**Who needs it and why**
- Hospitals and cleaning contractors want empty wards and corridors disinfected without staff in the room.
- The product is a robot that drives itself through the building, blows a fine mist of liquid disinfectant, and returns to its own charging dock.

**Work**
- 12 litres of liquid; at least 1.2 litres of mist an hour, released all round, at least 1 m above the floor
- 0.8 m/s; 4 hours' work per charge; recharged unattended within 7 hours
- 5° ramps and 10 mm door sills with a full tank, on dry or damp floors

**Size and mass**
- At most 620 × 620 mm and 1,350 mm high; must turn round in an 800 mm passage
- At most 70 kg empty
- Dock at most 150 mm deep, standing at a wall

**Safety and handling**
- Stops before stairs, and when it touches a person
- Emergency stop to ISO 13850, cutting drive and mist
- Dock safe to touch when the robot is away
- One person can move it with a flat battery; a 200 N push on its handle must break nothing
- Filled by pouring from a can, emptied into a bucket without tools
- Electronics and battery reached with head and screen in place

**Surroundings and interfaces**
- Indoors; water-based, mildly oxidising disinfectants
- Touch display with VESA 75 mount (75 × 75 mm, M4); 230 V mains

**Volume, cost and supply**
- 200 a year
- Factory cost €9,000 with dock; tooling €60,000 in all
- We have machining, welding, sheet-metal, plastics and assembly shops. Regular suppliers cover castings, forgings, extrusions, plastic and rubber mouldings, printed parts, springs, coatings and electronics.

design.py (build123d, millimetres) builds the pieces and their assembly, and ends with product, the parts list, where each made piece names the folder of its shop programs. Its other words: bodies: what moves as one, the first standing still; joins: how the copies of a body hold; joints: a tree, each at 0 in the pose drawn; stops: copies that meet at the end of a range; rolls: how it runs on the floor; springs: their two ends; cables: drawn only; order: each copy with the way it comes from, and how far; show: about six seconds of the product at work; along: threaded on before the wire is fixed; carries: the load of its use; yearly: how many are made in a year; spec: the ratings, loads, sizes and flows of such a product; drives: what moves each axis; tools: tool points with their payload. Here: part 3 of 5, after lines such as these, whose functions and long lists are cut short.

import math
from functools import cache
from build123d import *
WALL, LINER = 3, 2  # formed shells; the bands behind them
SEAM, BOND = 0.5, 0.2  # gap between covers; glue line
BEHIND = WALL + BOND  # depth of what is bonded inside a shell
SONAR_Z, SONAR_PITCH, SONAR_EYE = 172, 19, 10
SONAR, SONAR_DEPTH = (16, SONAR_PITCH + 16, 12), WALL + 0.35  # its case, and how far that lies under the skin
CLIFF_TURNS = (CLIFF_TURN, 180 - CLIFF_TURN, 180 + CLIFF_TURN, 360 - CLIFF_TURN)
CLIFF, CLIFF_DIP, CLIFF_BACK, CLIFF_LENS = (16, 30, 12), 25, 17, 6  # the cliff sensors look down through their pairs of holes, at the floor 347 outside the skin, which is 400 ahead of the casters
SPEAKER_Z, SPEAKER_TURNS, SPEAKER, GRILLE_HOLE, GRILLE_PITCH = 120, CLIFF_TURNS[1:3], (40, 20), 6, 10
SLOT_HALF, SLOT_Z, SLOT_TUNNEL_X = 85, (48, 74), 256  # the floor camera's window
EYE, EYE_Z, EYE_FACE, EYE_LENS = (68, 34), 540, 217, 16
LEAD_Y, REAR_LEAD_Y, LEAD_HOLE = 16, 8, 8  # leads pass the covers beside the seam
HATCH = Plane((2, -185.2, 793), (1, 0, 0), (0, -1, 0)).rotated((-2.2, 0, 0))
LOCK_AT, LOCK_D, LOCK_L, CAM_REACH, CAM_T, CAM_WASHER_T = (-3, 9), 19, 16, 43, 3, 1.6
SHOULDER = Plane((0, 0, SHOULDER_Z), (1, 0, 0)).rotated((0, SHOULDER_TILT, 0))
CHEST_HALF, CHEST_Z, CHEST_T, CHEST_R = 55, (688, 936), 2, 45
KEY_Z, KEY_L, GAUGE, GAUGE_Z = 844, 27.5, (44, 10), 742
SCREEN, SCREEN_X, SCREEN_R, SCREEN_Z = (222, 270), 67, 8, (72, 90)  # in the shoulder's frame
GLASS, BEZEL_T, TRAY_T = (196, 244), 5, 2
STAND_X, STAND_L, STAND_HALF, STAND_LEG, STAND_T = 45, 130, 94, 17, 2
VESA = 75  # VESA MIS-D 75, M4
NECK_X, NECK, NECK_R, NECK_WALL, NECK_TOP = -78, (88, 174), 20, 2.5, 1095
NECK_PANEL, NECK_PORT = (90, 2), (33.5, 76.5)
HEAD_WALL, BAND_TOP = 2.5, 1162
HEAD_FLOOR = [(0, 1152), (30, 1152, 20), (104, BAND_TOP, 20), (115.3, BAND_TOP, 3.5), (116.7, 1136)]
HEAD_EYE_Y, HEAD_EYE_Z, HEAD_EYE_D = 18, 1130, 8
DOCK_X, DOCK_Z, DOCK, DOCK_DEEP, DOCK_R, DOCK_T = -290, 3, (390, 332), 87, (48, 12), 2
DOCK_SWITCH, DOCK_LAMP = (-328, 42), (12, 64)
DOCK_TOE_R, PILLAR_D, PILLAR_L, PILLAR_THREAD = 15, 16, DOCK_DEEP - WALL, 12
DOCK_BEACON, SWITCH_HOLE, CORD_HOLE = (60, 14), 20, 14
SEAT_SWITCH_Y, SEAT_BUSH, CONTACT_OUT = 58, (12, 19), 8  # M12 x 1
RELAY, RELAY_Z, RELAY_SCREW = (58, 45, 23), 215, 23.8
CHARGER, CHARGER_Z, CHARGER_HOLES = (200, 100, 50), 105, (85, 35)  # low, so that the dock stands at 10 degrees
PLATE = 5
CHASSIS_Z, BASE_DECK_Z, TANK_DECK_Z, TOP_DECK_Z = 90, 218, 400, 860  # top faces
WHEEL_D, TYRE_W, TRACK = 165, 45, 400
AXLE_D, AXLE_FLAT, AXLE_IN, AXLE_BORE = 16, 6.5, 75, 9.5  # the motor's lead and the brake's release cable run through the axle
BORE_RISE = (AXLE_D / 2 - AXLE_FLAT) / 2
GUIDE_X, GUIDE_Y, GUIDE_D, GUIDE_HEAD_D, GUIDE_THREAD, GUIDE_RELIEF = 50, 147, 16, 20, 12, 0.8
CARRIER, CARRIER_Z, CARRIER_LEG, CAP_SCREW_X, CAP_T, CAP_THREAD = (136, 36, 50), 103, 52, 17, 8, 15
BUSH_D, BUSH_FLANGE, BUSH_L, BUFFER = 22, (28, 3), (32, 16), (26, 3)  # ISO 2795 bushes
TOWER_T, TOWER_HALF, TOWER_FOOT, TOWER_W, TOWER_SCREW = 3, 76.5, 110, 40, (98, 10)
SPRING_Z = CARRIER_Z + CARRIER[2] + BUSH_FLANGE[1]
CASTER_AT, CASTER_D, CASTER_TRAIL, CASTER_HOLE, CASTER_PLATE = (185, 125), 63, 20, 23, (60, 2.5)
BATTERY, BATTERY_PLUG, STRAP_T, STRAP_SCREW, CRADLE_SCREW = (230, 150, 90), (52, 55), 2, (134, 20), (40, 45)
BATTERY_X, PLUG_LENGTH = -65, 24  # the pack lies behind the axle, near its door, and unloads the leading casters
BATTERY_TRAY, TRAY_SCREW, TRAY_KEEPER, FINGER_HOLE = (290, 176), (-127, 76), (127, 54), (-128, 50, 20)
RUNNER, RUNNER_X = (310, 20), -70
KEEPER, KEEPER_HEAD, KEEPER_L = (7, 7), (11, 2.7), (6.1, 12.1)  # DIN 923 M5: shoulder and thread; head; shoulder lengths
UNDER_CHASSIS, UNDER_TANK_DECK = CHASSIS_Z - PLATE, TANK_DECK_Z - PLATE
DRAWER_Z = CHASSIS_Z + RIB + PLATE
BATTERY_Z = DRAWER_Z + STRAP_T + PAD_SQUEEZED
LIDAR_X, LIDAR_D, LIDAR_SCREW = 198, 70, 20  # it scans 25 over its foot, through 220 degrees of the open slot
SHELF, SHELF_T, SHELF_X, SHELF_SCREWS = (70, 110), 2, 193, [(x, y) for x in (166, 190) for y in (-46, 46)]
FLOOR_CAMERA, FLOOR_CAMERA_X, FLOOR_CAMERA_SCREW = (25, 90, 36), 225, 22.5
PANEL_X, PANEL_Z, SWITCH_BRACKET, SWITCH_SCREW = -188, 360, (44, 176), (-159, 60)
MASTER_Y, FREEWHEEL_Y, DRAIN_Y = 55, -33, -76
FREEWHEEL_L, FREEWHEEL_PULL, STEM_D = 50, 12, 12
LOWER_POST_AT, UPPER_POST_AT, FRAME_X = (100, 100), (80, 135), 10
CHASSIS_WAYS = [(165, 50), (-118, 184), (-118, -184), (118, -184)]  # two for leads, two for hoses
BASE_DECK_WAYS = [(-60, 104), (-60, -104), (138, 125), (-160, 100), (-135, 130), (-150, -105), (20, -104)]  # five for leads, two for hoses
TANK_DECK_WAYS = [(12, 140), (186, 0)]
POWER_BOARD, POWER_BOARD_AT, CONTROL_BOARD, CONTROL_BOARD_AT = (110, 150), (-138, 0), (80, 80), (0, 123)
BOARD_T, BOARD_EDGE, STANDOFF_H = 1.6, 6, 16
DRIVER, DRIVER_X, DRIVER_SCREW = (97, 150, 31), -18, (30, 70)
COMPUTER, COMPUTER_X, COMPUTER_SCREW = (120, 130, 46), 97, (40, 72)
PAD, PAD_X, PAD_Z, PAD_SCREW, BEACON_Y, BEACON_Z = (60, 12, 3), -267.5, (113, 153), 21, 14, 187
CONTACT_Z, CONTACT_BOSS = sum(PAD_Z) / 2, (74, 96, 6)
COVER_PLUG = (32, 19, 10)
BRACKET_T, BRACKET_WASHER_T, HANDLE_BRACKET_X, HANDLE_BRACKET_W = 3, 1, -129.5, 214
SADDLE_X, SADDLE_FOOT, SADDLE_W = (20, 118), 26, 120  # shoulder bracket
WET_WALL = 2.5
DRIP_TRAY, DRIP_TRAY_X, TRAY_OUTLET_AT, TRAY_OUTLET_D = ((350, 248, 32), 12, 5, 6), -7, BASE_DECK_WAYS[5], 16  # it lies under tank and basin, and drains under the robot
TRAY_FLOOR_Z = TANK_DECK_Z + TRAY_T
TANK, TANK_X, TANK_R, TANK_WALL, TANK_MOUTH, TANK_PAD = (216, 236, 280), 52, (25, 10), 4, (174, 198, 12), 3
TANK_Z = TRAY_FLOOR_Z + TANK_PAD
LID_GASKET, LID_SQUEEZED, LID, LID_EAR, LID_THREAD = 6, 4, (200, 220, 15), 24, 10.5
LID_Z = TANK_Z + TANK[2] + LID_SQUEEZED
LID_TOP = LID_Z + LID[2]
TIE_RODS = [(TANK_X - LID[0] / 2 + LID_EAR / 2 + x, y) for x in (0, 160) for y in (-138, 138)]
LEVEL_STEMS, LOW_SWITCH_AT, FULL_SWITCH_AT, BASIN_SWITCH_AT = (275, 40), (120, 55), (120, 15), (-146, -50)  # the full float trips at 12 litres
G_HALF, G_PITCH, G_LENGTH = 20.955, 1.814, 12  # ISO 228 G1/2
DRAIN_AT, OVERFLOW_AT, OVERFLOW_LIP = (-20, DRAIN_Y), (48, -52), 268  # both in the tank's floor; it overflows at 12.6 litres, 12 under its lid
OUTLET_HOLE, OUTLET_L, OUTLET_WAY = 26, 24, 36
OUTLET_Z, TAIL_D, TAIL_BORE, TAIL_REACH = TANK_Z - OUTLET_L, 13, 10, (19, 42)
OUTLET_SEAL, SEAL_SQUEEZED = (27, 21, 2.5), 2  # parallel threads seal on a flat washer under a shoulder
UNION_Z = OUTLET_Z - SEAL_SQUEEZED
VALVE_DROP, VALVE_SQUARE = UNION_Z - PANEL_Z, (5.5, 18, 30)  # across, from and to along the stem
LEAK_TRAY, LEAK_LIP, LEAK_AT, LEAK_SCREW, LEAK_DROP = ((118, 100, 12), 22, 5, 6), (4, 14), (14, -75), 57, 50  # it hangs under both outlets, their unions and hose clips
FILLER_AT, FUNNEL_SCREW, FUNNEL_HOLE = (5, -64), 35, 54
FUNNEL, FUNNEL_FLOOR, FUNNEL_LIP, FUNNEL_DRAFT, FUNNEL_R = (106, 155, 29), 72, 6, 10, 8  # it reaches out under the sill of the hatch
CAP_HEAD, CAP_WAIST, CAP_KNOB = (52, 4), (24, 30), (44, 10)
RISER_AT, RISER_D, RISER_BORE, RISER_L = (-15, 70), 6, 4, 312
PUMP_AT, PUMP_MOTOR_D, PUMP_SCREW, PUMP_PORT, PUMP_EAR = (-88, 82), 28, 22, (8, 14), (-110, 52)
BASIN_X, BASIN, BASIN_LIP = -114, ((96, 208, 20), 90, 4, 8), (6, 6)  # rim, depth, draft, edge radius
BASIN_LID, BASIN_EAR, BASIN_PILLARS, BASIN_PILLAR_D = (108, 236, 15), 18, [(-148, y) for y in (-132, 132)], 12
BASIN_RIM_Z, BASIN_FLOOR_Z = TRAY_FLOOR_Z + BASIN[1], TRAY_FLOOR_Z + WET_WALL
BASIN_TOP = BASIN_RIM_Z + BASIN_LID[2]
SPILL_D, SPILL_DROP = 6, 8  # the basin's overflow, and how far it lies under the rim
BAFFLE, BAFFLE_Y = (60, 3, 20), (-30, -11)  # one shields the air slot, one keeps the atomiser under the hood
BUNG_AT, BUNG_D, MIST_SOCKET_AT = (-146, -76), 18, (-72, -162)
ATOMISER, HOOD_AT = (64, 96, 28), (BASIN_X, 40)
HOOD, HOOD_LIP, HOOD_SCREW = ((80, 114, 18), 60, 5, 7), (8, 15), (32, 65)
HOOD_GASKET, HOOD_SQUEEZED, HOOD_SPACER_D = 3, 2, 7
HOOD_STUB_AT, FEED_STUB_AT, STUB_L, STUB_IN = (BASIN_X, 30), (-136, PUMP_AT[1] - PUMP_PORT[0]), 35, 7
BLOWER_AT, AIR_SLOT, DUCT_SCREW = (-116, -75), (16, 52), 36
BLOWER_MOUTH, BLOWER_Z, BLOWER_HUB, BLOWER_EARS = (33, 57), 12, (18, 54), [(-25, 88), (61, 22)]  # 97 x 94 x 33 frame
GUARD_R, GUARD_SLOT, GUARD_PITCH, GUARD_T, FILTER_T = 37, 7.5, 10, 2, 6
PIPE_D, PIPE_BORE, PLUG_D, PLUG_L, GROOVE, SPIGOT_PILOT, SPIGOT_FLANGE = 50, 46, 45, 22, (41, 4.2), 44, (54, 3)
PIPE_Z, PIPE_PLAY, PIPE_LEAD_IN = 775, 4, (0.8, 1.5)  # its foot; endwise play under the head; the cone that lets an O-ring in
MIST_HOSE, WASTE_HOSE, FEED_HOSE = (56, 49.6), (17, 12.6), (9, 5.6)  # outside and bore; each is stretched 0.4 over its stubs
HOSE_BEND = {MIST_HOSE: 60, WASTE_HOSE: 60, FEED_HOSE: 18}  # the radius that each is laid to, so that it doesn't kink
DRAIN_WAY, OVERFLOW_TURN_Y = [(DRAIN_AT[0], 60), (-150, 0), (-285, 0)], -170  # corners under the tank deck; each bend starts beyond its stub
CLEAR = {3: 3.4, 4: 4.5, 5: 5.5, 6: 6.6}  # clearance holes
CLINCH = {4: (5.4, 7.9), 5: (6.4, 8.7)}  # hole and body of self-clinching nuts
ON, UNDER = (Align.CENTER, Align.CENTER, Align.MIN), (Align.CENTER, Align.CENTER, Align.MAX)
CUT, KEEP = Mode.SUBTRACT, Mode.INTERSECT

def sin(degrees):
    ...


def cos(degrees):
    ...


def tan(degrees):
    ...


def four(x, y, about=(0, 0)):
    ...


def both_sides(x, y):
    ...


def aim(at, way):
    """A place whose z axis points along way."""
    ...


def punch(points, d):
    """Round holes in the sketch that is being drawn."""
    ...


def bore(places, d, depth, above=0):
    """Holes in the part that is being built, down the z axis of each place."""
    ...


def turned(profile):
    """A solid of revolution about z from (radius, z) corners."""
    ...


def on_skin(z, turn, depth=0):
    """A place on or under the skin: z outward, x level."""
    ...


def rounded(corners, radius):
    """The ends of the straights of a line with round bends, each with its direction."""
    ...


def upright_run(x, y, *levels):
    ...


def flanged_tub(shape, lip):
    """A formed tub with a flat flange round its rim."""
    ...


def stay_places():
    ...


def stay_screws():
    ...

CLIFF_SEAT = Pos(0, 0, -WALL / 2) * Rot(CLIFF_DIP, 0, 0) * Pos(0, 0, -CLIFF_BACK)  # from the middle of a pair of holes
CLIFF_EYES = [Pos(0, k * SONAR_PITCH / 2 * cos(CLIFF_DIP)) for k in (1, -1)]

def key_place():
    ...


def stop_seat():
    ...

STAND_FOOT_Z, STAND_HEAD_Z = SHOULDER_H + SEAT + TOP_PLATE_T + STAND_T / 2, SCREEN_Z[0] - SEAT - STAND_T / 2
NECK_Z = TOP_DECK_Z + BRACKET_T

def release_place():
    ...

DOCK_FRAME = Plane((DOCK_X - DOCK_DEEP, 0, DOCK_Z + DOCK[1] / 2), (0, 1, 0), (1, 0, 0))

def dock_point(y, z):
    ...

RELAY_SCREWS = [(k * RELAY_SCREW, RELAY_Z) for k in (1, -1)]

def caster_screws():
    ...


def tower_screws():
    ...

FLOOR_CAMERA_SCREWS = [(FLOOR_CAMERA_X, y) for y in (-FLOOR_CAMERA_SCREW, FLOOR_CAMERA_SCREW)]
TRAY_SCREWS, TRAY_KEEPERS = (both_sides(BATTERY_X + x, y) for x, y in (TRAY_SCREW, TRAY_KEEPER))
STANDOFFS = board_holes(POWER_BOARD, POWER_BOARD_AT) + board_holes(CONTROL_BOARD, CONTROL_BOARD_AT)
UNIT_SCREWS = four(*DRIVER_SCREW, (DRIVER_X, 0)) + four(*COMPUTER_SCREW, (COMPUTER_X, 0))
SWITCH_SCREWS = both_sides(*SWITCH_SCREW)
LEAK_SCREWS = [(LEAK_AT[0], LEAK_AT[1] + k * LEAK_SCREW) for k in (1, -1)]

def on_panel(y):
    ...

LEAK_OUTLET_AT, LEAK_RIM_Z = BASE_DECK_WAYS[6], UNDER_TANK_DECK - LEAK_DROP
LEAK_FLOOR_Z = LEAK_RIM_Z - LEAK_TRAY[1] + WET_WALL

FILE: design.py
HOOD_SCREWS = four(*HOOD_SCREW, HOOD_AT)
DUCT_SCREWS = [(BLOWER_AT[0], BLOWER_AT[1] + y) for y in (-DUCT_SCREW, DUCT_SCREW)]
FUNNEL_SCREWS = [(FILLER_AT[0] + x, FILLER_AT[1]) for x in (-FUNNEL_SCREW, FUNNEL_SCREW)]
PUMP_SCREWS = [(PUMP_AT[0], PUMP_AT[1] + y) for y in (-PUMP_SCREW, PUMP_SCREW)]
HOOD_MOUTH = (HOOD[0][0] - 2 * WET_WALL, HOOD[0][1] - 2 * WET_WALL, HOOD[0][2] - WET_WALL)


def blind_threads(points, top):
    """M4; no liquid or mist gets along these."""
    places = [(*p, top) for p in points]
    bore(places, 4, LID_THREAD)
    bore(places, 3.3, LID_THREAD + 1.5)


def make_tank_lid():
    with BuildPart() as part:
        with BuildSketch() as outline:
            with Locations((TANK_X, 0)):
                Rectangle(*LID[:2])
            for x, y in TIE_RODS[1::2]:
                with Locations((x, 0)):
                    Rectangle(LID_EAR, 2 * y + 20)
            with Locations(PUMP_EAR):
                Rectangle(TANK_X - PUMP_EAR[0], LID[1] / 2 - PUMP_EAR[1], align=(Align.MIN, Align.MIN))
            fillet(outline.vertices(), 7)
            punch([FILLER_AT], PIPE_BORE)
            punch([PUMP_AT], PUMP_MOTOR_D + 1)
            punch(PUMP_SCREWS, 4)
            punch(TIE_RODS, CLEAR[6])
            punch([LOW_SWITCH_AT, FULL_SWITCH_AT], 10)
            punch([RISER_AT], RISER_D + 0.1)
        extrude(amount=LID[2])
        with Locations((*FILLER_AT, LID[2])):
            Cone(PIPE_BORE / 2, PIPE_BORE / 2 + 1, 1, align=UNDER, mode=CUT)
        blind_threads(FUNNEL_SCREWS, LID[2])
    return part.part


def funnel_body(inset=0, past=0):
    """A trough about the filler's axis; its floor rises as a chute toward the hatch."""
    long, wide, high = FUNNEL
    rear, spare = FUNNEL_FLOOR / 2 + high * tan(FUNNEL_DRAFT), 10
    more = 2 * (spare * tan(FUNNEL_DRAFT) - inset / cos(FUNNEL_DRAFT))
    chute = Plane((0, -FUNNEL_FLOOR / 2, 0), z_dir=(0, high - FUNNEL_LIP, wide - rear - FUNNEL_FLOOR / 2))
    with BuildPart() as part:
        with BuildSketch(Plane.XY.offset(high + spare)):
            with Locations((0, rear - wide / 2)):
                Rectangle(long + more, wide + more)
        extrude(amount=inset - high - spare, taper=FUNNEL_DRAFT)
        split(bisect_by=chute.offset(inset))
        fillet([edge for edge in part.edges() if edge.center().Z < high + spare - 1], FUNNEL_R - inset)
        split(bisect_by=Plane.XY.offset(high + past), keep=Keep.BOTTOM)
    return part.part


def make_filler_funnel():
    with BuildPart() as part:
        add(funnel_body())
        add(funnel_body(WET_WALL, 1), mode=CUT)
        bore([(0, 0, WET_WALL)], FUNNEL_HOLE, WET_WALL)
        bore([(x, 0, WET_WALL) for x in (-FUNNEL_SCREW, FUNNEL_SCREW)], CLEAR[4], WET_WALL)
    return part.part


def make_funnel_gasket():
    with BuildPart() as part:
        with BuildSketch():
            RectangleRounded(2 * FUNNEL_SCREW + 16, FUNNEL_FLOOR - 2, 10)
            punch([(0, 0)], FUNNEL_HOLE)
            punch([(x, 0) for x in (-FUNNEL_SCREW, FUNNEL_SCREW)], HOOD_SPACER_D + 0.2)
        extrude(amount=HOOD_GASKET)
    return part.part


def spill_place():
    """In the wall that faces the tank, beside the air slot, where no mist comes."""
    draft = BASIN[2]
    return aim((BASIN[0][0] / 2 - SPILL_DROP * tan(draft), -BLOWER_AT[1], SPILL_DROP), (cos(draft), 0, sin(draft)))


def make_basin():
    """Its float switch runs the pump, and so keeps 35 of liquid over the atomiser's discs. If the float sticks, it overflows into the drip tray."""
    with BuildPart() as part:
        add(flanged_tub(BASIN, BASIN_LIP))
        bore([spill_place()], SPILL_D, WET_WALL + 1, 1)
    return part.part


def make_basin_lid():
    with BuildPart() as part:
        with BuildSketch() as outline:
            with Locations((BASIN_X, 0)):
                Rectangle(*BASIN_LID[:2])
            with Locations((BASIN_PILLARS[1][0], 0)):
                Rectangle(BASIN_EAR, 2 * BASIN_PILLARS[1][1] + BASIN_EAR)
            fillet(outline.vertices(), 5)
            with Locations(HOOD_AT):
                RectangleRounded(*HOOD_MOUTH, mode=CUT)
            with Locations(BLOWER_AT):
                RectangleRounded(*AIR_SLOT, 6, mode=CUT)
            punch(BASIN_PILLARS, CLEAR[5])
            punch([BASIN_SWITCH_AT], 10)
            punch([BUNG_AT], BUNG_D)
        extrude(amount=BASIN_LID[2])
        blind_threads(HOOD_SCREWS + DUCT_SCREWS, BASIN_LID[2])
    return part.part


BASIN_PILLAR_L = BASIN_RIM_Z - TANK_DECK_Z
HOOD_Z, FUNNEL_Z = BASIN_TOP + HOOD_SQUEEZED, LID_TOP + HOOD_SQUEEZED
HOOD_TOP, HEAD_SPIGOT_Z = HOOD_Z + HOOD[1], HEAD_FLOOR[0][1] - HEAD_WALL - 0.1
HOOD_HOLES = [((x - HOOD_AT[0], y - HOOD_AT[1]), d) for (x, y), d in ((HOOD_STUB_AT, PIPE_D + 0.2), (FEED_STUB_AT, RISER_D + 0.1))]
RISER_Z = TANK_Z + TANK_WALL + 3
PIPE_L = round(HEAD_SPIGOT_Z - SPIGOT_FLANGE[1] - PIPE_Z) - PIPE_PLAY


def basin_pillar_ends():
    return [aim((0, 0, 0), (0, 0, -1)), aim((0, 0, BASIN_PILLAR_L), (0, 0, 1))]


def make_basin_pillar():
    with BuildPart() as part:
        Cylinder(BASIN_PILLAR_D / 2, BASIN_PILLAR_L, align=ON)
        bore(basin_pillar_ends(), 5, PILLAR_THREAD)
        bore(basin_pillar_ends(), 4.2, PILLAR_THREAD + 3)
    return part.part


def make_baffle():
    with BuildPart() as part:
        Box(*BAFFLE, align=UNDER)
    return part.part


def pipe(d, inside, length):
    with BuildPart() as part:
        Cylinder(d / 2, length, align=ON)
        Cylinder(inside / 2, length, align=ON, mode=CUT)
    return part.part


def make_riser():
    return pipe(RISER_D, RISER_BORE, RISER_L)


def make_feed_stub():
    return pipe(RISER_D, RISER_BORE, STUB_L)


def make_hood_stub():
    return pipe(PIPE_D, PIPE_BORE, STUB_L)


def make_mist_pipe():
    r, (wide, long) = PIPE_BORE / 2, PIPE_LEAD_IN
    with BuildPart() as part:
        add(turned([(PIPE_D / 2, 0), (PIPE_D / 2, PIPE_L), (r + wide, PIPE_L), (r, PIPE_L - long), (r, long), (r + wide, 0)]))
    return part.part


def make_mist_hood():
    with BuildPart() as part:
        add(flanged_tub(HOOD, HOOD_LIP))
        for at, d in HOOD_HOLES:
            bore([(*at, HOOD[1])], d, WET_WALL)
        bore([(*p, WET_WALL) for p in four(*HOOD_SCREW)], CLEAR[4], WET_WALL)
    return part.part


def make_hood_gasket():
    with BuildPart() as part:
        with BuildSketch():
            RectangleRounded(HOOD[0][0] + 2 * HOOD_LIP[0], HOOD[0][1] + 2 * HOOD_LIP[1], 4)
            RectangleRounded(*HOOD_MOUTH, mode=CUT)
            punch(four(*HOOD_SCREW), HOOD_SPACER_D + 0.2)
        extrude(amount=HOOD_GASKET)
    return part.part


ORING_Z = PLUG_L / 2 + 1  # from a plug's shoulder


def plug_profile(z):
    """The outside of a plug for the 50 mm pipe, from its shoulder at z, with the groove for a 40 x 3 O-ring."""
    r, (root, wide), mid = PLUG_D / 2, GROOVE, z + ORING_Z
    return [(r, z), (r, mid - wide / 2), (root / 2, mid - wide / 2), (root / 2, mid + wide / 2), (r, mid + wide / 2), (r, z + PLUG_L - 2), (r - 1, z + PLUG_L)]


SPIGOT_BORE, CAP_H = 36, CAP_HEAD[1] + CAP_WAIST[1] + CAP_KNOB[1]


def make_spigot():
    flange, high = SPIGOT_FLANGE[0] / 2, SPIGOT_FLANGE[1]
    with BuildPart() as part:
        add(turned([(SPIGOT_BORE / 2, -WET_WALL), (SPIGOT_PILOT / 2, -WET_WALL), (SPIGOT_PILOT / 2, 0), (flange, 0), (flange, high), *plug_profile(high), (SPIGOT_BORE / 2, high + PLUG_L)]))
    return part.part


def make_filler_cap():
    head, waist, knob = (size[0] / 2 for size in (CAP_HEAD, CAP_WAIST, CAP_KNOB))
    with BuildPart() as part:
        add(turned([(0, -CAP_H), (knob - 1.5, -CAP_H), (knob, 1.5 - CAP_H), (knob, CAP_KNOB[1] - CAP_H), (waist, CAP_KNOB[1] - CAP_H), (waist, -CAP_HEAD[1]), (head, -CAP_HEAD[1]), (head, 0),
                    *plug_profile(0), (0, PLUG_L)]))
    return part.part


def blower_ears(x):
    return [aim((x, y, BLOWER_Z + z), (1, 0, 0)) for y, z in BLOWER_EARS]


def make_blower_duct():
    (deep, wide), back = BLOWER_MOUTH, -BLOWER_MOUTH[0] / 2
    with BuildPart() as part:
        with BuildSketch():
            RectangleRounded(AIR_SLOT[0] + 12, 2 * DUCT_SCREW + 12, 4)
            punch([(0, -DUCT_SCREW), (0, DUCT_SCREW)], CLEAR[4])
        extrude(amount=3)
        for more, mode in ((4.6, Mode.ADD), (0, CUT)):
            with BuildSketch():
                RectangleRounded(AIR_SLOT[0] + more, AIR_SLOT[1] + more, 6)
            with BuildSketch(Plane.XY.offset(BLOWER_Z)):
                RectangleRounded(deep + (more or -4), wide + (more or -4), 1)
            loft(mode=mode)
        with BuildSketch(Plane.XY.offset(BLOWER_Z)):  # the socket
            RectangleRounded(deep + 4.6, wide + 4.6, 1)
            Rectangle(deep + 0.6, wide + 0.6, mode=CUT)
        extrude(amount=6)
        with BuildSketch(Plane.YZ.offset(back - 0.3)):  # the arms that the blower is screwed to
            for y, z in BLOWER_EARS:
                with BuildLine() as arm:
                    Line((y / abs(y) * 20, BLOWER_Z + 5), (y, BLOWER_Z + z))
                SlotArc(arm.wire(), 13)
        extrude(amount=-7)
        bore(blower_ears(back - 0.3), 5, 7)
    return part.part


def make_blower_guard():
    """It keeps fingers out of the impeller, and carries the filter."""
    with BuildPart() as part:
        with BuildSketch():
            with BuildLine() as arms:
                Line(*BLOWER_EARS)
            SlotArc(arms.wire(), 14)
            with Locations(BLOWER_HUB):
                Circle(GUARD_R)
                for y in (GUARD_PITCH * (k - 2.5) for k in range(6)):
                    with Locations((0, y)):
                        SlotOverall(round(2 * math.sqrt((GUARD_R - 5) ** 2 - y * y)) - 4, GUARD_SLOT, mode=CUT)
            punch(BLOWER_EARS, CLEAR[4])
        extrude(amount=GUARD_T)
    return part.part


# ================================================================ bought parts, to their outer sizes
HEADS = {"ISO4762": {3: (5.5, 3), 4: (7, 4), 5: (8.5, 5), 6: (10, 6)}, "ISO7380": {3: (5.7, 1.65), 4: (7.6, 2.2), 5: (9.5, 2.75), 6: (10.5, 3.3)}, "ISO10642": {3: (6.7, 1.85), 5: (11.2, 3.1)}}


@cache
def screw(name):
    kind, size = name.split(" M")
    d, length = map(int, size.split("x"))
    r, (head, high) = d / 2, HEADS[kind][d]
    top = {"ISO4762": [(r, 0), (head / 2, 0), (head / 2, 0.9 * high), (0.45 * head, high), (0, high)],
           "ISO7380": [(r, 0), (head / 2, 0), (head / 2, 0.15 * high), (0.45 * head, 0.4 * high), (0.22 * head + 0.3, high), (0, high)],
           "ISO10642": [(r, -high), (head / 2, 0), (0, 0)]}[kind]
    with BuildPart() as part:
        add(turned([(0, -length), (0.8 * r, -length), (r, 0.1 * d - length), *top]))
        with BuildSketch(Plane.XY.offset(top[-1][1])):
            RegularPolygon(0.3 * d + (0.12 * d if kind == "ISO4762" else 0), 6, major_radius=False)
        extrude(amount=-0.5 * high, mode=CUT)
    return part.part


@cache
def sleeve(outside, inside, low, high):
    return turned([(inside / 2, low), (outside / 2, low), (outside / 2, high), (inside / 2, high)])


@cache
def nut(d, across, high):
    with BuildPart() as part:
        with BuildSketch():
            RegularPolygon(across / 2, 6, major_radius=False)
            Circle(d / 2, mode=CUT)
        extrude(amount=high)
    return part.part


def clinch_nut(d):
    shank, body = CLINCH[d]
    return turned([(d / 2, -0.9), (shank / 2, -0.9), (shank / 2, 0), (body / 2, 0), (body / 2, 2), (d / 2, 2)])


def lock_nut():
    with BuildPart() as part:
        add(nut(6, 10, 5.2))
        add(turned([(3, 5.2), (4.7, 5.2), (4, 7), (3, 7)]))
    return part.part


def thumb_screw(length):
    return turned([(0, -length), (2, -length), (2.5, 0.5 - length), (2.5, 0), (5, 0), (5, 7), (8, 7), (8, 11), (0, 11)])


def dowel(d, length):
    r, edge = d / 2, d / 10
    return turned([(0, 0), (r - edge, 0), (r, edge), (r, length - edge), (r - edge, length), (0, length)])


def block(size, radius, align=ON):
    with BuildPart() as part:
        Box(*size, align=align)
        fillet(part.edges().filter_by(Axis.Z), radius)
    return part.part


# The hub motor: z points outward, and the axle's flat looks along y.
def make_hub_stator():
    with BuildPart() as part:
        add(turned([(0, -AXLE_IN), (7.5, -AXLE_IN), (7.98, 0.5 - AXLE_IN), (7.98, -35), (8.5, -35), (8.5, -11), (11, -11), (11, -2), (42, -2), (42, -12), (57, -12), (57, 12), (42, 12),
                    (42, 2), (11, 2), (11, 11), (8.5, 11), (8.5, 21), (0, 21)]))
        bore([(0, -BORE_RISE, 0)], AXLE_BORE, AXLE_IN)
        with Locations((0, AXLE_FLAT, -AXLE_IN)):
            Box(20, 5, 40, align=(Align.CENTER, Align.MIN, Align.MIN), mode=CUT)
        with PolarLocations(52, 27):  # winding slots
            Box(11, 4, 24, mode=CUT)
    return part.part


def make_hub_rotor():
    return turned([(0, 22), (17.5, 22), (17.5, 11), (21.5, 11), (21.5, 21), (61.5, 21), (61.5, -21), (67.5, -21), (67.5, 23), (64, 25), (0, 26)])

def make_hub_cover():
    return turned([(8.7, -25), (67.5, -25), (67.5, -21), (21.5, -21), (21.5, -11), (17.5, -11), (17.5, -21.5), (8.7, -21.5)])


def make_hub_tyre():
    with BuildPart() as part:
        Cylinder(WHEEL_D / 2, TYRE_W)
        fillet(part.edges().filter_by(GeomType.CIRCLE), 9)
        Cylinder(67.5, TYRE_W, mode=CUT)
    return part.part


def guide_bush(length, flanged=False):
    """Sintered bronze, 0.05 over its seat; it goes in down z."""
    r, inner, (flange, high) = BUSH_D / 2 + 0.025, GUIDE_D / 2, BUSH_FLANGE
    head, end = ([(inner, high), (flange / 2, high), (flange / 2, 0)], high - length) if flanged else ([(inner, 0)], -length)
    return turned([*head, (r, 0), (r, end + 1), (r - 0.5, end), (inner, end)])


CASTER_AXLE = (-CASTER_TRAIL, 0, CASTER_D / 2 - CHASSIS_Z + PLATE)


def make_caster_plate():
    with BuildPart() as part:
        with BuildSketch():
            RectangleRounded(CASTER_PLATE[0], CASTER_PLATE[0], 6)
            punch(four(CASTER_HOLE, CASTER_HOLE), 6.3)
        extrude(amount=-CASTER_PLATE[1])
        Cylinder(20, 8.5, align=UNDER)
        Cylinder(5, 14.5, align=UNDER)
    return part.part


def make_caster_fork():
    x, _, z = CASTER_AXLE
    with BuildPart() as part:
        with BuildSketch(Plane.XZ):
            Polygon((-16, -12), (x - 9, z), (x + 8, z - 4), (15, -17), (15, -12), align=None)
            with Locations((x, z)):
                Circle(9.2)
        extrude(amount=17, both=True)
        with Locations((0, 0, -15.5)):
            Box(80, 30, 70, align=UNDER, mode=CUT)
        with Locations((0, 0, -8.6)):
            Cylinder(21, 5, align=UNDER)
            Cylinder(5.05, 7, align=UNDER, mode=CUT)
        with Locations(CASTER_AXLE):
            Cylinder(4, 35, rotation=(90, 0, 0))
    return part.part


def make_caster_wheel():
    with BuildPart() as part:
        Cylinder(CASTER_D / 2, 24)
        fillet(part.edges().filter_by(GeomType.CIRCLE), 6)
        Cylinder(9, 29.6)
        Cylinder(4.05, 30, mode=CUT)
    return part.part


def make_battery():
    with BuildPart() as part:
        Box(*BATTERY, align=ON)
        fillet(part.edges(), 4)
        with Locations(aim((-BATTERY[0] / 2, *BATTERY_PLUG), (-1, 0, 0))):
            Cylinder(8, 8, align=ON)
    return part.part


def make_battery_plug():
    with BuildPart() as part:
        with Locations(aim((-BATTERY[0] / 2 - 8, *BATTERY_PLUG), (-1, 0, 0))):
            Cylinder(9, PLUG_LENGTH, align=ON)
    return part.part


def make_lidar():
    r = LIDAR_D / 2
    with BuildPart() as part:
        add(turned([(0, 0), (r, 0), (r, -14), (r - 4, -16), (r - 5, -34), (r - 7, -36), (0, -36)]))
        bore(four(LIDAR_SCREW, LIDAR_SCREW), 3, 8)
    return part.part


def make_floor_camera():
    with BuildPart() as part:
        add(block(FLOOR_CAMERA, 3, UNDER))
        bore([aim((FLOOR_CAMERA[0] / 2, y, sum(SLOT_Z) / 2 - UNDER_CHASSIS), (1, 0, 0)) for y in (-25, 0, 25)], 12, 1)  # the lenses
        bore([(0, y, 0) for _, y in FLOOR_CAMERA_SCREWS], 3, 8)
    return part.part


def make_cliff_sensor():
    with BuildPart() as part:
        add(block(CLIFF, 2, UNDER))
        with Locations(*CLIFF_EYES):
            Cylinder(CLIFF_LENS / 2, 2, align=ON)
    return part.part


def make_master_switch():
    with BuildPart() as part:
        add(turned([(0, -30), (10, -30), (10, -14), (11, -14), (11, 0), (14, 0), (14, 3), (0, 3)]))
        with Locations((0, 0, 3)):
            Box(24, 6, 9, align=ON)
    return part.part


def make_freewheel_control():
    return turned([(0, -FREEWHEEL_L), (10.5, -FREEWHEEL_L), (10.5, -14), (11, -14), (11, 0), (14, 0), (14, 5), (4.05, 5), (4.05, -25), (0, -25)])


def make_freewheel_knob():
    return turned([(0, -25), (4, -25), (4, 38), (14, 40), (14, 44), (12, 46), (0, 46)])


def keeper(length):
    """A shoulder screw; a slot slides under its head."""
    (d, thread_l), (head, high) = KEEPER, KEEPER_HEAD
    with BuildPart() as part:
        add(turned([(0, -thread_l), (2, -thread_l), (2.5, 0.5 - thread_l), (2.5, 0), (d / 2, 0), (d / 2, length), (head / 2, length), (head / 2, length + high), (0, length + high)]))
        with Locations((0, 0, length + high)):
            Box(head, 1.2, 1.3, align=UNDER, mode=CUT)
    return part.part


def make_tray_spacer():
    with BuildPart() as part:
        with BuildSketch():
            RegularPolygon(4, 6, major_radius=False)
        extrude(amount=LEAK_DROP)
        Cylinder(2.5, PLATE - SEAM, align=UNDER)
        bore([(0, 0, LEAK_DROP)], 5, 16)
    return part.part


def make_cover_plug():
    with BuildPart() as part:
        add(block(COVER_PLUG, 1))
        with Locations((0, 0, COVER_PLUG[2])):
            Box(14, 5, 1.5, align=ON)  # the latch
    return part.part


def cased_unit(size, screws, fins):
    """A driver or computer: a finned case with a flange at each side."""
    with BuildPart() as part:
        add(block((size[0], 2 * screws[1] + 10, 3), 3))
        add(block((size[0], 2 * screws[1] - 14, size[2]), 3))
        with Locations((0, 0, size[2])), GridLocations(8, 1, fins, 1):
            Box(4, size[1] / 2, 5, align=UNDER, mode=CUT)
        bore([(*p, 3) for p in four(*screws)], CLEAR[4], 3)
    return part.part


def make_speaker():
    r, deep = SPEAKER[0] / 2, SPEAKER[1]
    return turned([(0, -6), (5, -6), (r - 3, 0), (r, 0), (r, -4), (12, 6 - deep), (12, -deep), (0, -deep)])


def make_antenna():
    return turned([(0, -7), (3, -7), (3, 0), (5, 0), (5, 10), (4, 45), (0, 46)])


def grommet(hole, t):
    r = hole / 2
    return turned([(r - 3, 1.5), (r + 2, 1.5), (r + 2, 0), (r, 0), (r, -t), (r + 1, -t), (r, -t - 1.5), (r - 3, -t - 1.5)])


def make_sonar():
    with BuildPart() as part:
        with Locations((0, 0, -SONAR_DEPTH)):
            add(block(SONAR, 2, UNDER))
            with GridLocations(1, SONAR_PITCH, 1, 2):
                Cylinder(SONAR_EYE / 2 - 0.1, WALL, align=ON)
    return part.part


def make_camera():
    with BuildPart() as part:
        add(block((44, 17, 6), 4, UNDER))
        Cylinder(EYE_LENS / 2 - 0.1, 3, align=ON)
    return part.part


def make_gauge():
    with BuildPart() as part:
        with Locations((0, 0, -0.15)):
            add(block((GAUGE[1] + 4, GAUGE[0] + 8, 5), 2, UNDER))
            with BuildSketch(Plane.XY.offset(-0.15)):
                SlotOverall(GAUGE[0] - 0.4, GAUGE[1] - 0.4, rotation=90)
        extrude(amount=CHEST_T + 0.4)
    return part.part


def lock_barrel(length):
    r = LOCK_D / 2
    return turned([(6.05, 2.5), (r + 0.5, 2.5), (r + 2, 1), (r + 2, 0), (r, 0), (r, -length), (6.05, -length)])


def make_lock_plug():
    with BuildPart() as part:
        with Locations((0, 0, 2.5)):
            Cylinder(6, LOCK_L + 2.6, align=UNDER)
            Box(7, 7, LOCK_L + 2.5 + CAM_T, align=UNDER)
            Box(1.6, 8, 4, align=UNDER, mode=CUT)
        bore([aim((0, 0, -LOCK_L - CAM_T), (0, 0, -1))], 4, 7)
    return part.part


KEY_EYE, KEY_RING_R = 27, 26


def make_key():
    with BuildPart() as part:
        with Locations((0, 0, 2.5)):
            Cylinder(6, 30, align=UNDER)
        with BuildSketch(Plane.YZ):
            with Locations((0, 6)):
                Rectangle(8, 10)
            with Locations((0, 20)):
                RectangleRounded(22, 24, 8)
            punch([(0, KEY_EYE)], 5)
        extrude(amount=1.2, both=True)
    return part.part


def make_stop_body():
    return turned([(0, -40), (10.5, -40), (10.5, -12), (11, -12), (11, 0), (14.5, 0), (14.5, 7), (7.05, 7), (7.05, -4), (0, -4)])


def make_stop_knob():
    return turned([(0, 0), (7, 0), (7, 11), (19, 13), (20, 15), (20, 19), (16, 23), (0, 25)])


def make_release_knob():
    return turned([(0, 0), (7, 0), (7, 11), (6, 12), (0, 12)])


def make_display():
    deep = SCREEN_Z[1] - SCREEN_Z[0] - TRAY_T
    with BuildPart() as part:
        add(block((GLASS[0] + 12, GLASS[1] + 12, deep - BEZEL_T - 0.1), 4))
        add(block((*GLASS, deep), 2))
        bore([aim((*p, 0), (0, 0, -1)) for p in four(VESA / 2, VESA / 2)], 4, 8)
    return part.part


def make_head_sensor():
    with BuildPart() as part:
        add(block((2 * HEAD_EYE_Y + 13, 11, 8), 2, UNDER))
        with GridLocations(2 * HEAD_EYE_Y, 1, 2, 1):
            Cylinder(HEAD_EYE_D / 2 - 0.1, 4, align=ON)
    return part.part


def make_atomiser():
    with BuildPart() as part:
        add(block(ATOMISER, 10))
        bore([(*p, ATOMISER[2]) for p in four(15, 24)], 20, 4)  # the four discs
    return part.part


def make_pump():
    """Its motor stands up through the lid; its head, with the tube that wears, hangs behind the service door."""
    with BuildPart() as part:
        add(block((36, 2 * PUMP_SCREW + 10, 3), 5, UNDER))
        bore([(0, y, 0) for y in (-PUMP_SCREW, PUMP_SCREW)], CLEAR[4], 3)
        Cylinder(PUMP_MOTOR_D / 2, 35, align=ON)
        Cylinder(17, 26, align=UNDER)
        ports = [aim((-32, y, -PUMP_PORT[1]), (-1, 0, 0)) for y in (-PUMP_PORT[0], PUMP_PORT[0])]
        with Locations(*ports):
            Cylinder(RISER_D / 2, 22, align=UNDER)
        bore(ports, RISER_BORE, 20)
    return part.part


def make_blower():
    deep, wide = BLOWER_MOUTH
    with BuildPart() as part:
        with BuildSketch(Plane.YZ):
            with Locations(BLOWER_HUB):
                Circle(46.5)
            Rectangle(wide, BLOWER_HUB[1], align=(Align.CENTER, Align.MIN))
            with Locations(*BLOWER_EARS):
                Circle(9.5)
            punch(BLOWER_EARS, CLEAR[4])
        extrude(amount=deep / 2, both=True)
        bore([aim((deep / 2, *BLOWER_HUB), (1, 0, 0))], 62, deep - 3)  # inlet
        Box(deep - 4, wide - 4, BLOWER_HUB[1] - 6, align=ON, mode=CUT)  # outlet
        with Locations(aim((2 - deep / 2, *BLOWER_HUB), (1, 0, 0))):
            Cylinder(18, 22, align=ON)
    return part.part


def level_switch(length):
    return turned([(0, LID[2] + 3), (5, LID[2] + 3), (5, 0), (7, 0), (7, -4), (3, -4), (3, 20 - length), (8, 20 - length), (8, 4 - length), (3, 4 - length), (3, -length), (0, -length)])


def make_cable_bung():
    r = BUNG_D / 2
    return turned([(2.5, 3), (r + 2, 3), (r + 2, 0), (r + 0.2, 0), (r + 0.2, -10), (r - 1, -14), (2.5, -14)])


def make_mist_socket():
    return turned([(0, -16), (11, -16), (11, 0), (14, 0), (14, 3), (12, 3), (12, 36), (8, 45), (0, 45)])


def make_tank_outlet():
    """Flush with the inside of the tank's floor; its body seals in a grommet of the tray."""
    neck, body = OUTLET_HOLE / 2 - 0.1, OUTLET_WAY / 2 - 2.5
    return turned([(G_HALF / 2, TANK_WALL), (neck, TANK_WALL), (neck, 0), (body, 0), (body, 3 - OUTLET_L), (body - 1.5, -OUTLET_L), (G_HALF / 2, -OUTLET_L)])


def make_overflow_pipe():
    r, collar = G_HALF / 2, SEAL_SQUEEZED + 6
    return turned([(7.5, -G_LENGTH), (r, -G_LENGTH), (r, SEAL_SQUEEZED), (15, SEAL_SQUEEZED), (15, collar), (r, collar), (r, OVERFLOW_LIP), (7.5, OVERFLOW_LIP)])


VALVE_STEM = Plane((0, 0, -VALVE_DROP), (0, -1, 0), (-1, 0, 0)).location


def union_elbow(valve=False):
    """In from above, out through the hose tail along y. Its union nut lets it point any way once the stud is tight on its washer."""
    tail = [aim((0, TAIL_REACH[1], -VALVE_DROP), (0, 1, 0))]
    with BuildPart() as part:
        add(turned([(0, G_LENGTH), (G_HALF / 2, G_LENGTH), (G_HALF / 2, 0), (15, 0), (15, -8), (10, -8), (10, -VALVE_DROP - 9), (0, -VALVE_DROP - 9)]))
        with Locations(*tail):
            Cylinder(TAIL_D / 2, TAIL_REACH[1], align=UNDER)
        if valve:
            with Locations(VALVE_STEM):
                Cylinder(13, 32)
                Cylinder(9, 20, mode=CUT)
                Cylinder(4, 20, align=ON, mode=CUT)
        bore([(0, 0, 0)], 12, VALVE_DROP + 6, G_LENGTH)
        bore(tail, TAIL_BORE, TAIL_REACH[1])
    return part.part


def make_tray_outlet():
    r = TRAY_OUTLET_D / 2
    return turned([(TAIL_BORE / 2, 1), (r + 3, 1), (r + 3, 0), (r, 0), (r, -9), (TAIL_D / 2, -9), (TAIL_D / 2, -37), (TAIL_BORE / 2, -37)])


def make_drain_plug():
    """The valve's plug and stem, shut."""
    across, start, end = VALVE_SQUARE
    with BuildPart() as part:
        Cylinder(8.95, 19.9)
        Cylinder(3.95, start, align=ON)
        Box(across, across, end, align=ON)
        Sphere(TAIL_BORE / 2 + 0.5, mode=CUT)
        bore([aim((-10, 0, 0), (-1, 0, 0)), aim((0, -10, 0), (0, -1, 0))], TAIL_BORE, 9)
    return part.part


def make_drain_lever():
    """The valve's long handle, pushed on the square of its stem; its wing stands in a hole of the service door."""
    (across, start, end), neck = VALVE_SQUARE, DRAIN_AT[0] - PANEL_X + 6
    with BuildPart() as part:
        add(turned([(0, start), (STEM_D / 2, start), (STEM_D / 2, neck + 6), (0, neck + 6)]))
        Box(across, across, end, align=ON, mode=CUT)
        with BuildSketch(Plane.XY.offset(neck)):
            SlotOverall(34, 6)
        extrude(amount=20)
    return part.part


HOLDER_Z, HOLDER_OUT = 612, 11


def make_hose_holder():
    r = WASTE_HOSE[0] / 2 - 0.2
    with BuildPart() as part:
        with BuildSketch(Plane.XZ):
            Rectangle(16, 4, align=(Align.CENTER, Align.MIN))
            with Locations((0, HOLDER_OUT)):
                Circle(r + 1.6)
                Circle(r, mode=CUT)
                Rectangle(13, 20, align=(Align.CENTER, Align.MIN), mode=CUT)
        extrude(amount=10, both=True)
    return part.part


def hose(size, corners):
    points = rounded(corners, HOSE_BEND[size])
    edges = [Edge.make_tangent_arc(a, along_a, b) if k % 2 else Edge.make_line(a, b) for k, ((a, along_a), (b, _)) in enumerate(zip(points, points[1:]))]
    with BuildPart() as part:
        with BuildSketch(Plane(points[0][0], z_dir=points[0][1])):
            Circle(size[0] / 2)
            Circle(size[1] / 2, mode=CUT)
        sweep(path=Wire(edges))
    return part.part


def hose_clip(size, wide):
    r = size[0] / 2 - 0.2
    return sleeve(2 * r + 1.6, 2 * r, 2, 2 + wide)


HOLDER = on_skin(HOLDER_Z, 180)
HOSE_END_Z, PORT_Z = 70, LID_Z - PUMP_PORT[1]
HOSES = {  # size, and the corners from its first stub
    # the drain hose is stowed on the outside of the door, its mouth over the tank's level; it is unclipped and laid into a bucket
    "Drain hose": (WASTE_HOSE, [(DRAIN_AT[0], DRAIN_Y + TAIL_REACH[0], PANEL_Z), *[(x, y, PANEL_Z) for x, y in DRAIN_WAY], *[(HOLDER * Pos(0, y, HOLDER_OUT)).position for y in (-50, 90)]]),
    "Overflow hose": (WASTE_HOSE, [(OVERFLOW_AT[0], y, PANEL_Z) for y in (OVERFLOW_AT[1] - TAIL_REACH[0], OVERFLOW_TURN_Y)] + upright_run(*CHASSIS_WAYS[3], 225, HOSE_END_Z)),
    "Leak hose": (WASTE_HOSE, upright_run(*LEAK_OUTLET_AT, LEAK_FLOOR_Z - 11, HOSE_END_Z)),
    "Tray hose": (WASTE_HOSE, upright_run(*TRAY_OUTLET_AT, TRAY_FLOOR_Z - 11, 192) + upright_run(*CHASSIS_WAYS[2], 112, HOSE_END_Z)),
    "Suction hose": (FEED_HOSE, [(PUMP_AT[0] - 19, PUMP_AT[1] + PUMP_PORT[0], PORT_Z), *upright_run(-140, PUMP_AT[1] + PUMP_PORT[0], PORT_Z, 748), *upright_run(*RISER_AT, 748, LID_TOP + 5)]),
    "Feed hose": (FEED_HOSE, [(PUMP_AT[0] - 19, FEED_STUB_AT[1], PORT_Z), *upright_run(*FEED_STUB_AT, PORT_Z, HOOD_TOP + 12)]),
    "Mist hose": (MIST_HOSE, upright_run(*HOOD_STUB_AT, HOOD_TOP + 3, 630) + upright_run(NECK_X, 0, 745, PIPE_Z + 25)),
}


def hose_ends(name):
    corners = [Vector(*corner) for corner in HOSES[name][1]]
    return [aim(corners[0], corners[1] - corners[0]), aim(corners[-1], corners[-2] - corners[-1])]


def make_charger():
    with BuildPart() as part:
        add(block(CHARGER, 6))
        bore([aim((*p, 0), (0, 0, -1)) for p in four(*CHARGER_HOLES)], 4, 8)
    return part.part


DOCK_NOSE = PAD_X - CONTACT_OUT - DOCK_X + WALL


def make_dock_contact_block():
    with BuildPart() as part:
        add(block((PAD[0] + 28, PAD_Z[1] - PAD_Z[0] + 34, 16), 4, UNDER))
        add(block((PAD[0] + 11, PAD_Z[1] - PAD_Z[0] + 25, DOCK_NOSE), 6))
    return part.part


def make_dock_contact():  # the docked robot has pushed it in by 4 of its 8
    with BuildPart() as part:
        Box(PAD[0] - 10, 10, CONTACT_OUT, align=ON)
        fillet(part.edges().filter_by(Axis.X).group_by(Axis.Z)[-1], 4)
    return part.part


def make_seat_switch():
    with BuildPart() as part:
        add(block((18, 50, 24), 2, UNDER))
        Cylinder(SEAT_BUSH[0] / 2, SEAT_BUSH[1], align=ON)
    return part.part


def make_seat_plunger():  # the docked robot has pushed it in by 2 and the contacts by 4; it switches at 0.5, so after the contacts have met and before they part
    tip = DOCK_NOSE + CONTACT_OUT + PAD[2]
    return turned([(0, SEAT_BUSH[1]), (4, SEAT_BUSH[1]), (4, tip - 1), (3, tip), (0, tip)])


def make_dock_relay():
    ears = [(y, 0, 3) for y, _ in RELAY_SCREWS]
    with BuildPart() as part:
        add(block((*RELAY[:2], 3), 3))
        add(block((2 * RELAY_SCREW - 14, *RELAY[1:]), 2))
        bore(ears, CLEAR[4], 3)
    return part.part


def make_dock_beacon():
    with BuildPart() as part:
        add(block((68, 22, 8), 2, UNDER))
        with BuildSketch():
            SlotOverall(DOCK_BEACON[0] - 0.4, DOCK_BEACON[1] - 0.4)
        extrude(amount=WALL - 0.2)
    return part.part


def make_dock_lamp():
    with BuildPart() as part:
        with BuildSketch(Plane.XY.offset(SEAM)):
            SlotOverall(*DOCK_LAMP[::-1], rotation=90)
        extrude(amount=1.5)
        with Locations((0, 0, SEAM)):
            Cylinder(LEAD_HOLE / 2 - 0.1, 12, align=UNDER)
    return part.part


def snap_in(d, head, high, length, bore_d=0):
    """A round part that snaps into the dock's wall."""
    r, inner = d / 2 - 0.1, bore_d / 2
    return turned([(inner, -length), (r, -length), (r, -WALL - 3), (r + 0.5, -WALL - 0.1), (r, -WALL - 0.1), (r, SEAM), (head / 2, SEAM), (head / 2 - 1, high), (inner, high)])


def make_mains_plug():
    with BuildPart() as part:
        add(block((32, 34, 22), 8))
        with Locations(*[(16, y, z) for y, z in ((0, 16), (-7, 7), (7, 7))]):
            Box(18, 6, 1.5, align=(Align.MIN, Align.CENTER, Align.CENTER))
    return part.part


# The screws of chassis, suspension, frame and lock come with a nylon locking patch (DIN 267-28)
SCREWS = {
    "Rod screw": "ISO7380 M6x12", "Deck screw": "ISO7380 M6x16", "Axle cap screw": "ISO4762 M6x20", "Handle screw": "ISO4762 M6x50",
    "Caster screw": "ISO7380 M5x8", "Cradle screw": "ISO7380 M5x6", "Saddle screw": "ISO7380 M5x8", "Bracket screw": "ISO7380 M5x8", "Stay screw": "ISO7380 M5x10", "Foot screw": "ISO7380 M5x12", "Basin screw": "ISO7380 M5x12",
    "Tower screw": "ISO7380 M5x16",  # a toggle clamp holds the tower on its springs with 130 N while these are started; they draw it down the rest
    "Post screw": "ISO4762 M5x20", "Neck screw": "ISO4762 M5x20", "Sunk post screw": "ISO10642 M5x20",
    "Mount screw": "ISO7380 M4x6", "Head screw": "ISO7380 M4x8", "Cam screw": "ISO7380 M4x8", "Unit screw": "ISO7380 M4x8", "Shelf screw": "ISO7380 M4x8", "Dock screw": "ISO7380 M4x8",
    "Door screw": "ISO7380 M4x10", "Display screw": "ISO7380 M4x10", "Earth stud": "ISO7380 M4x10", "Dock relay screw": "ISO7380 M4x10",
    "Duct screw": "ISO7380 M4x12", "Rib screw": "ISO7380 M4x12", "Pillar screw": "ISO7380 M4x12", "Bowl screw": "ISO7380 M4x12",
    "Hood screw": "ISO7380 M4x14", "Funnel screw": "ISO7380 M4x14", "Pump screw": "ISO7380 M4x14", "Skirt screw": "ISO7380 M4x14", "Blower screw": "ISO4762 M4x40",
    "Board screw": "ISO7380 M3x8", "Lidar screw": "ISO7380 M3x8", "Camera screw": "ISO7380 M3x10", "Pad screw": "ISO10642 M3x8",
}

# ================================================================ where each copy lies
UP, DOWN, FORWARD, BACK = (0, 0, 1), (0, 0, -1), (1, 0, 0), (-1, 0, 0)
HERE, FLIP, ACROSS = Pos(), Rot(180, 0, 0), Rot(0, 0, 90)
SIDES, OVER = [HERE, Rot(0, 0, 180)], [HERE, FLIP]
HEAD, NECK_AT, TANK_AT = Pos(NECK_X, 0, 0), Pos(NECK_X, 0, NECK_Z), Pos(TANK_X, 0, TANK_Z)
BOARD_Z = BASE_DECK_Z - PLATE + STANDOFF_H
SPEAKER_DEPTH = WALL + 0.95  # its rim is bedded on the curved wall
HUBS = [side * Pos(0, TRACK / 2, WHEEL_D / 2) * Rot(-90, 0, 0) for side in SIDES]
CASTERS = [Pos(*p, UNDER_CHASSIS) for p in four(*CASTER_AT)]
SPIGOT = HEAD * Pos(0, 0, HEAD_SPIGOT_Z) * FLIP
FILLER_MOUTH, MASTER, FREEWHEEL = Pos(*FILLER_AT, LID_TOP) * FLIP, on_panel(MASTER_Y), on_panel(FREEWHEEL_Y)
DRAIN, DRAWER = Pos(*DRAIN_AT, UNION_Z), Pos(BATTERY_X, 0, DRAWER_Z)
BLOWER, LOCK, KEY = Pos(*BLOWER_AT, BASIN_TOP) * SIDES[1], HATCH.location * Pos(*LOCK_AT), key_place()
STOP, RELEASE = SHOULDER.location * stop_seat().offset(BOND).location, NECK_AT * release_place()
ON_SHOULDER, IN_DOCK = SHOULDER.location, DOCK_FRAME.location
STAND_FOOT, STAND_HEAD = (ON_SHOULDER * Pos(STAND_X, 0, z) * ACROSS for z in (STAND_FOOT_Z, STAND_HEAD_Z))
DOCK_CONTACTS = IN_DOCK * Pos(*dock_point(0, CONTACT_Z), DOCK_DEEP - WALL)
RING_DROOP = 75


def flat(points, z, way=UP):
    return [aim((*p, z), way) for p in points]


def guides(z, x=GUIDE_X, way=UP):
    """Both ends of both suspensions."""
    return [side * aim((k * x, GUIDE_Y, z), way) for side in SIDES for k in (1, -1)]


def facing(at, way=FORWARD, x_dir=(0, 1, 0)):
    return Plane(at, x_dir, way).location


def within(place, places):
    return [place * p for p in places]


AT = {
    "Chassis plate": [Pos(0, 0, CHASSIS_Z)],
    "Caster plate": CASTERS,
    "Caster fork": CASTERS,
    "Caster wheel": [p * Pos(CASTER_AXLE) * Rot(90, 0, 0) for p in CASTERS],
    "Caster screw": flat(caster_screws(), UNDER_CHASSIS - CASTER_PLATE[1], DOWN),
    "Lidar shelf": [Pos(0, 0, BASE_DECK_Z)],
    "Shelf screw": flat(SHELF_SCREWS, BASE_DECK_Z + SHELF_T),
    "Lidar": [Pos(LIDAR_X, 0, BASE_DECK_Z + SHELF_T) * FLIP],
    "Lidar screw": flat(four(LIDAR_SCREW, LIDAR_SCREW, (LIDAR_X, 0)), BASE_DECK_Z, DOWN),
    "Floor camera": [Pos(FLOOR_CAMERA_X, 0, UNDER_CHASSIS)],
    "Camera screw": flat(FLOOR_CAMERA_SCREWS, CHASSIS_Z),
    "Cliff holder": [on_skin(SONAR_Z, turn) for turn in CLIFF_TURNS],
    "Cliff sensor": [on_skin(SONAR_Z, turn) * CLIFF_SEAT for turn in CLIFF_TURNS],
    "Band stay": stay_places(),
    "Stay screw": flat(stay_screws(), UNDER_CHASSIS - PLATE, DOWN),
    "Bracket washer": flat(SWITCH_SCREWS, UNDER_TANK_DECK - BRACKET_T, DOWN),
    "Bracket screw": flat(SWITCH_SCREWS, UNDER_TANK_DECK - BRACKET_T - BRACKET_WASHER_T, DOWN),
    "Master switch": [MASTER],
    **dict.fromkeys(("Freewheel control", "Freewheel knob"), [FREEWHEEL]),
    "Hose grommet": [on_panel(0)],
    # where battery door, left lower shell, upper cover, shoulder and head part from the frame
    "Cover plug": [facing((-189, 0, BASE_DECK_Z - PLATE), DOWN, (0, -1, 0)), facing((165, 56, UNDER_TANK_DECK), DOWN, FORWARD), facing((SADDLE_X[1] + BRACKET_T / 2, 0, TOP_DECK_Z + 25), FORWARD, (0, -1, 0)),
                   facing((0, 112, TOP_DECK_Z), UP, BACK), facing((NECK_X + NECK[0] / 2 - NECK_PANEL[1] - NECK_WALL, 24, NECK_TOP - 14), BACK)],
    "Mist socket": [Pos(*MIST_SOCKET_AT, TANK_DECK_Z)],
    "Panel nut": [panel * Pos(0, 0, -t) * FLIP for panel, t in ((MASTER, BRACKET_T), (RELEASE, NECK_WALL), (STOP, BEHIND), (Pos(*MIST_SOCKET_AT, TANK_DECK_Z), PLATE), (FREEWHEEL, BRACKET_T))],
    "Grommet": flat(CHASSIS_WAYS, CHASSIS_Z) + flat(BASE_DECK_WAYS, BASE_DECK_Z) + flat(TANK_DECK_WAYS, TANK_DECK_Z) + flat([(SCREEN_X, 0)], TOP_DECK_Z),
    "Tower": [side * Pos(0, GUIDE_Y, CHASSIS_Z) for side in SIDES],
    "Tower screw": flat(tower_screws(), CHASSIS_Z + TOWER_T),
    "Guide rod": guides(CHASSIS_Z),
    "Rod screw": guides(UNDER_CHASSIS, way=DOWN),
    "Buffer": guides(CHASSIS_Z),
    "Wheel spring": guides(SPRING_Z),
    "Wheel carrier": [side * Pos(0, GUIDE_Y, WHEEL_D / 2) for side in SIDES],
    "Guide bush": guides(CARRIER_Z + CARRIER[2]),
    "Lower bush": guides(CARRIER_Z, way=DOWN),
    "Axle cap": [side * Pos(0, GUIDE_Y, WHEEL_D / 2 - AXLE_FLAT) for side in SIDES],
    "Axle cap screw": guides(WHEEL_D / 2 - AXLE_FLAT - CAP_T, CAP_SCREW_X, DOWN),
    **dict.fromkeys(("Hub stator", "Hub encoder", "Hub brake", "Hub brake disc", "Hub magnets", "Hub rotor", "Hub cover", "Tyre"), HUBS),
    "Hub bearing": [hub * turn for hub in HUBS for turn in OVER],
    "Battery runner": flat(both_sides(RUNNER_X, TRAY_SCREW[1]), CHASSIS_Z),
    "Tray keeper": flat(TRAY_KEEPERS, CHASSIS_Z),
    **dict.fromkeys(("Battery tray", "Battery strap"), [DRAWER]),
    "Tray screw": flat(TRAY_SCREWS, DRAWER_Z) + flat(LEAK_SCREWS, LEAK_RIM_Z - WET_WALL, DOWN),
    "Battery cradle": [DRAWER * ACROSS],
    "Battery pad": [DRAWER * Pos(0, 0, STRAP_T)],
    **dict.fromkeys(("Battery", "Battery plug"), [Pos(BATTERY_X, 0, BATTERY_Z)]),
    "Cradle screw": within(DRAWER, flat(four(*CRADLE_SCREW) + four(*STRAP_SCREW), STRAP_T)),
    "Base deck": [Pos(0, 0, BASE_DECK_Z)],
    "Deck screw": guides(BASE_DECK_Z),
    "Standoff": flat(STANDOFFS, BASE_DECK_Z - PLATE),
    "Power board": [Pos(*POWER_BOARD_AT, BOARD_Z)],
    "Control board": [Pos(*CONTROL_BOARD_AT, BOARD_Z)],
    "Board screw": flat(STANDOFFS, BOARD_Z + BOARD_T),
    "Wheel driver": [Pos(DRIVER_X, 0, BASE_DECK_Z)],
    "Computer": [Pos(COMPUTER_X, 0, BASE_DECK_Z)],
    "Unit screw": flat(UNIT_SCREWS, BASE_DECK_Z + 3),
    "Lower post": flat(four(*LOWER_POST_AT), CHASSIS_Z),
    "Upper post": flat(four(*UPPER_POST_AT, (FRAME_X, 0)), TANK_DECK_Z),
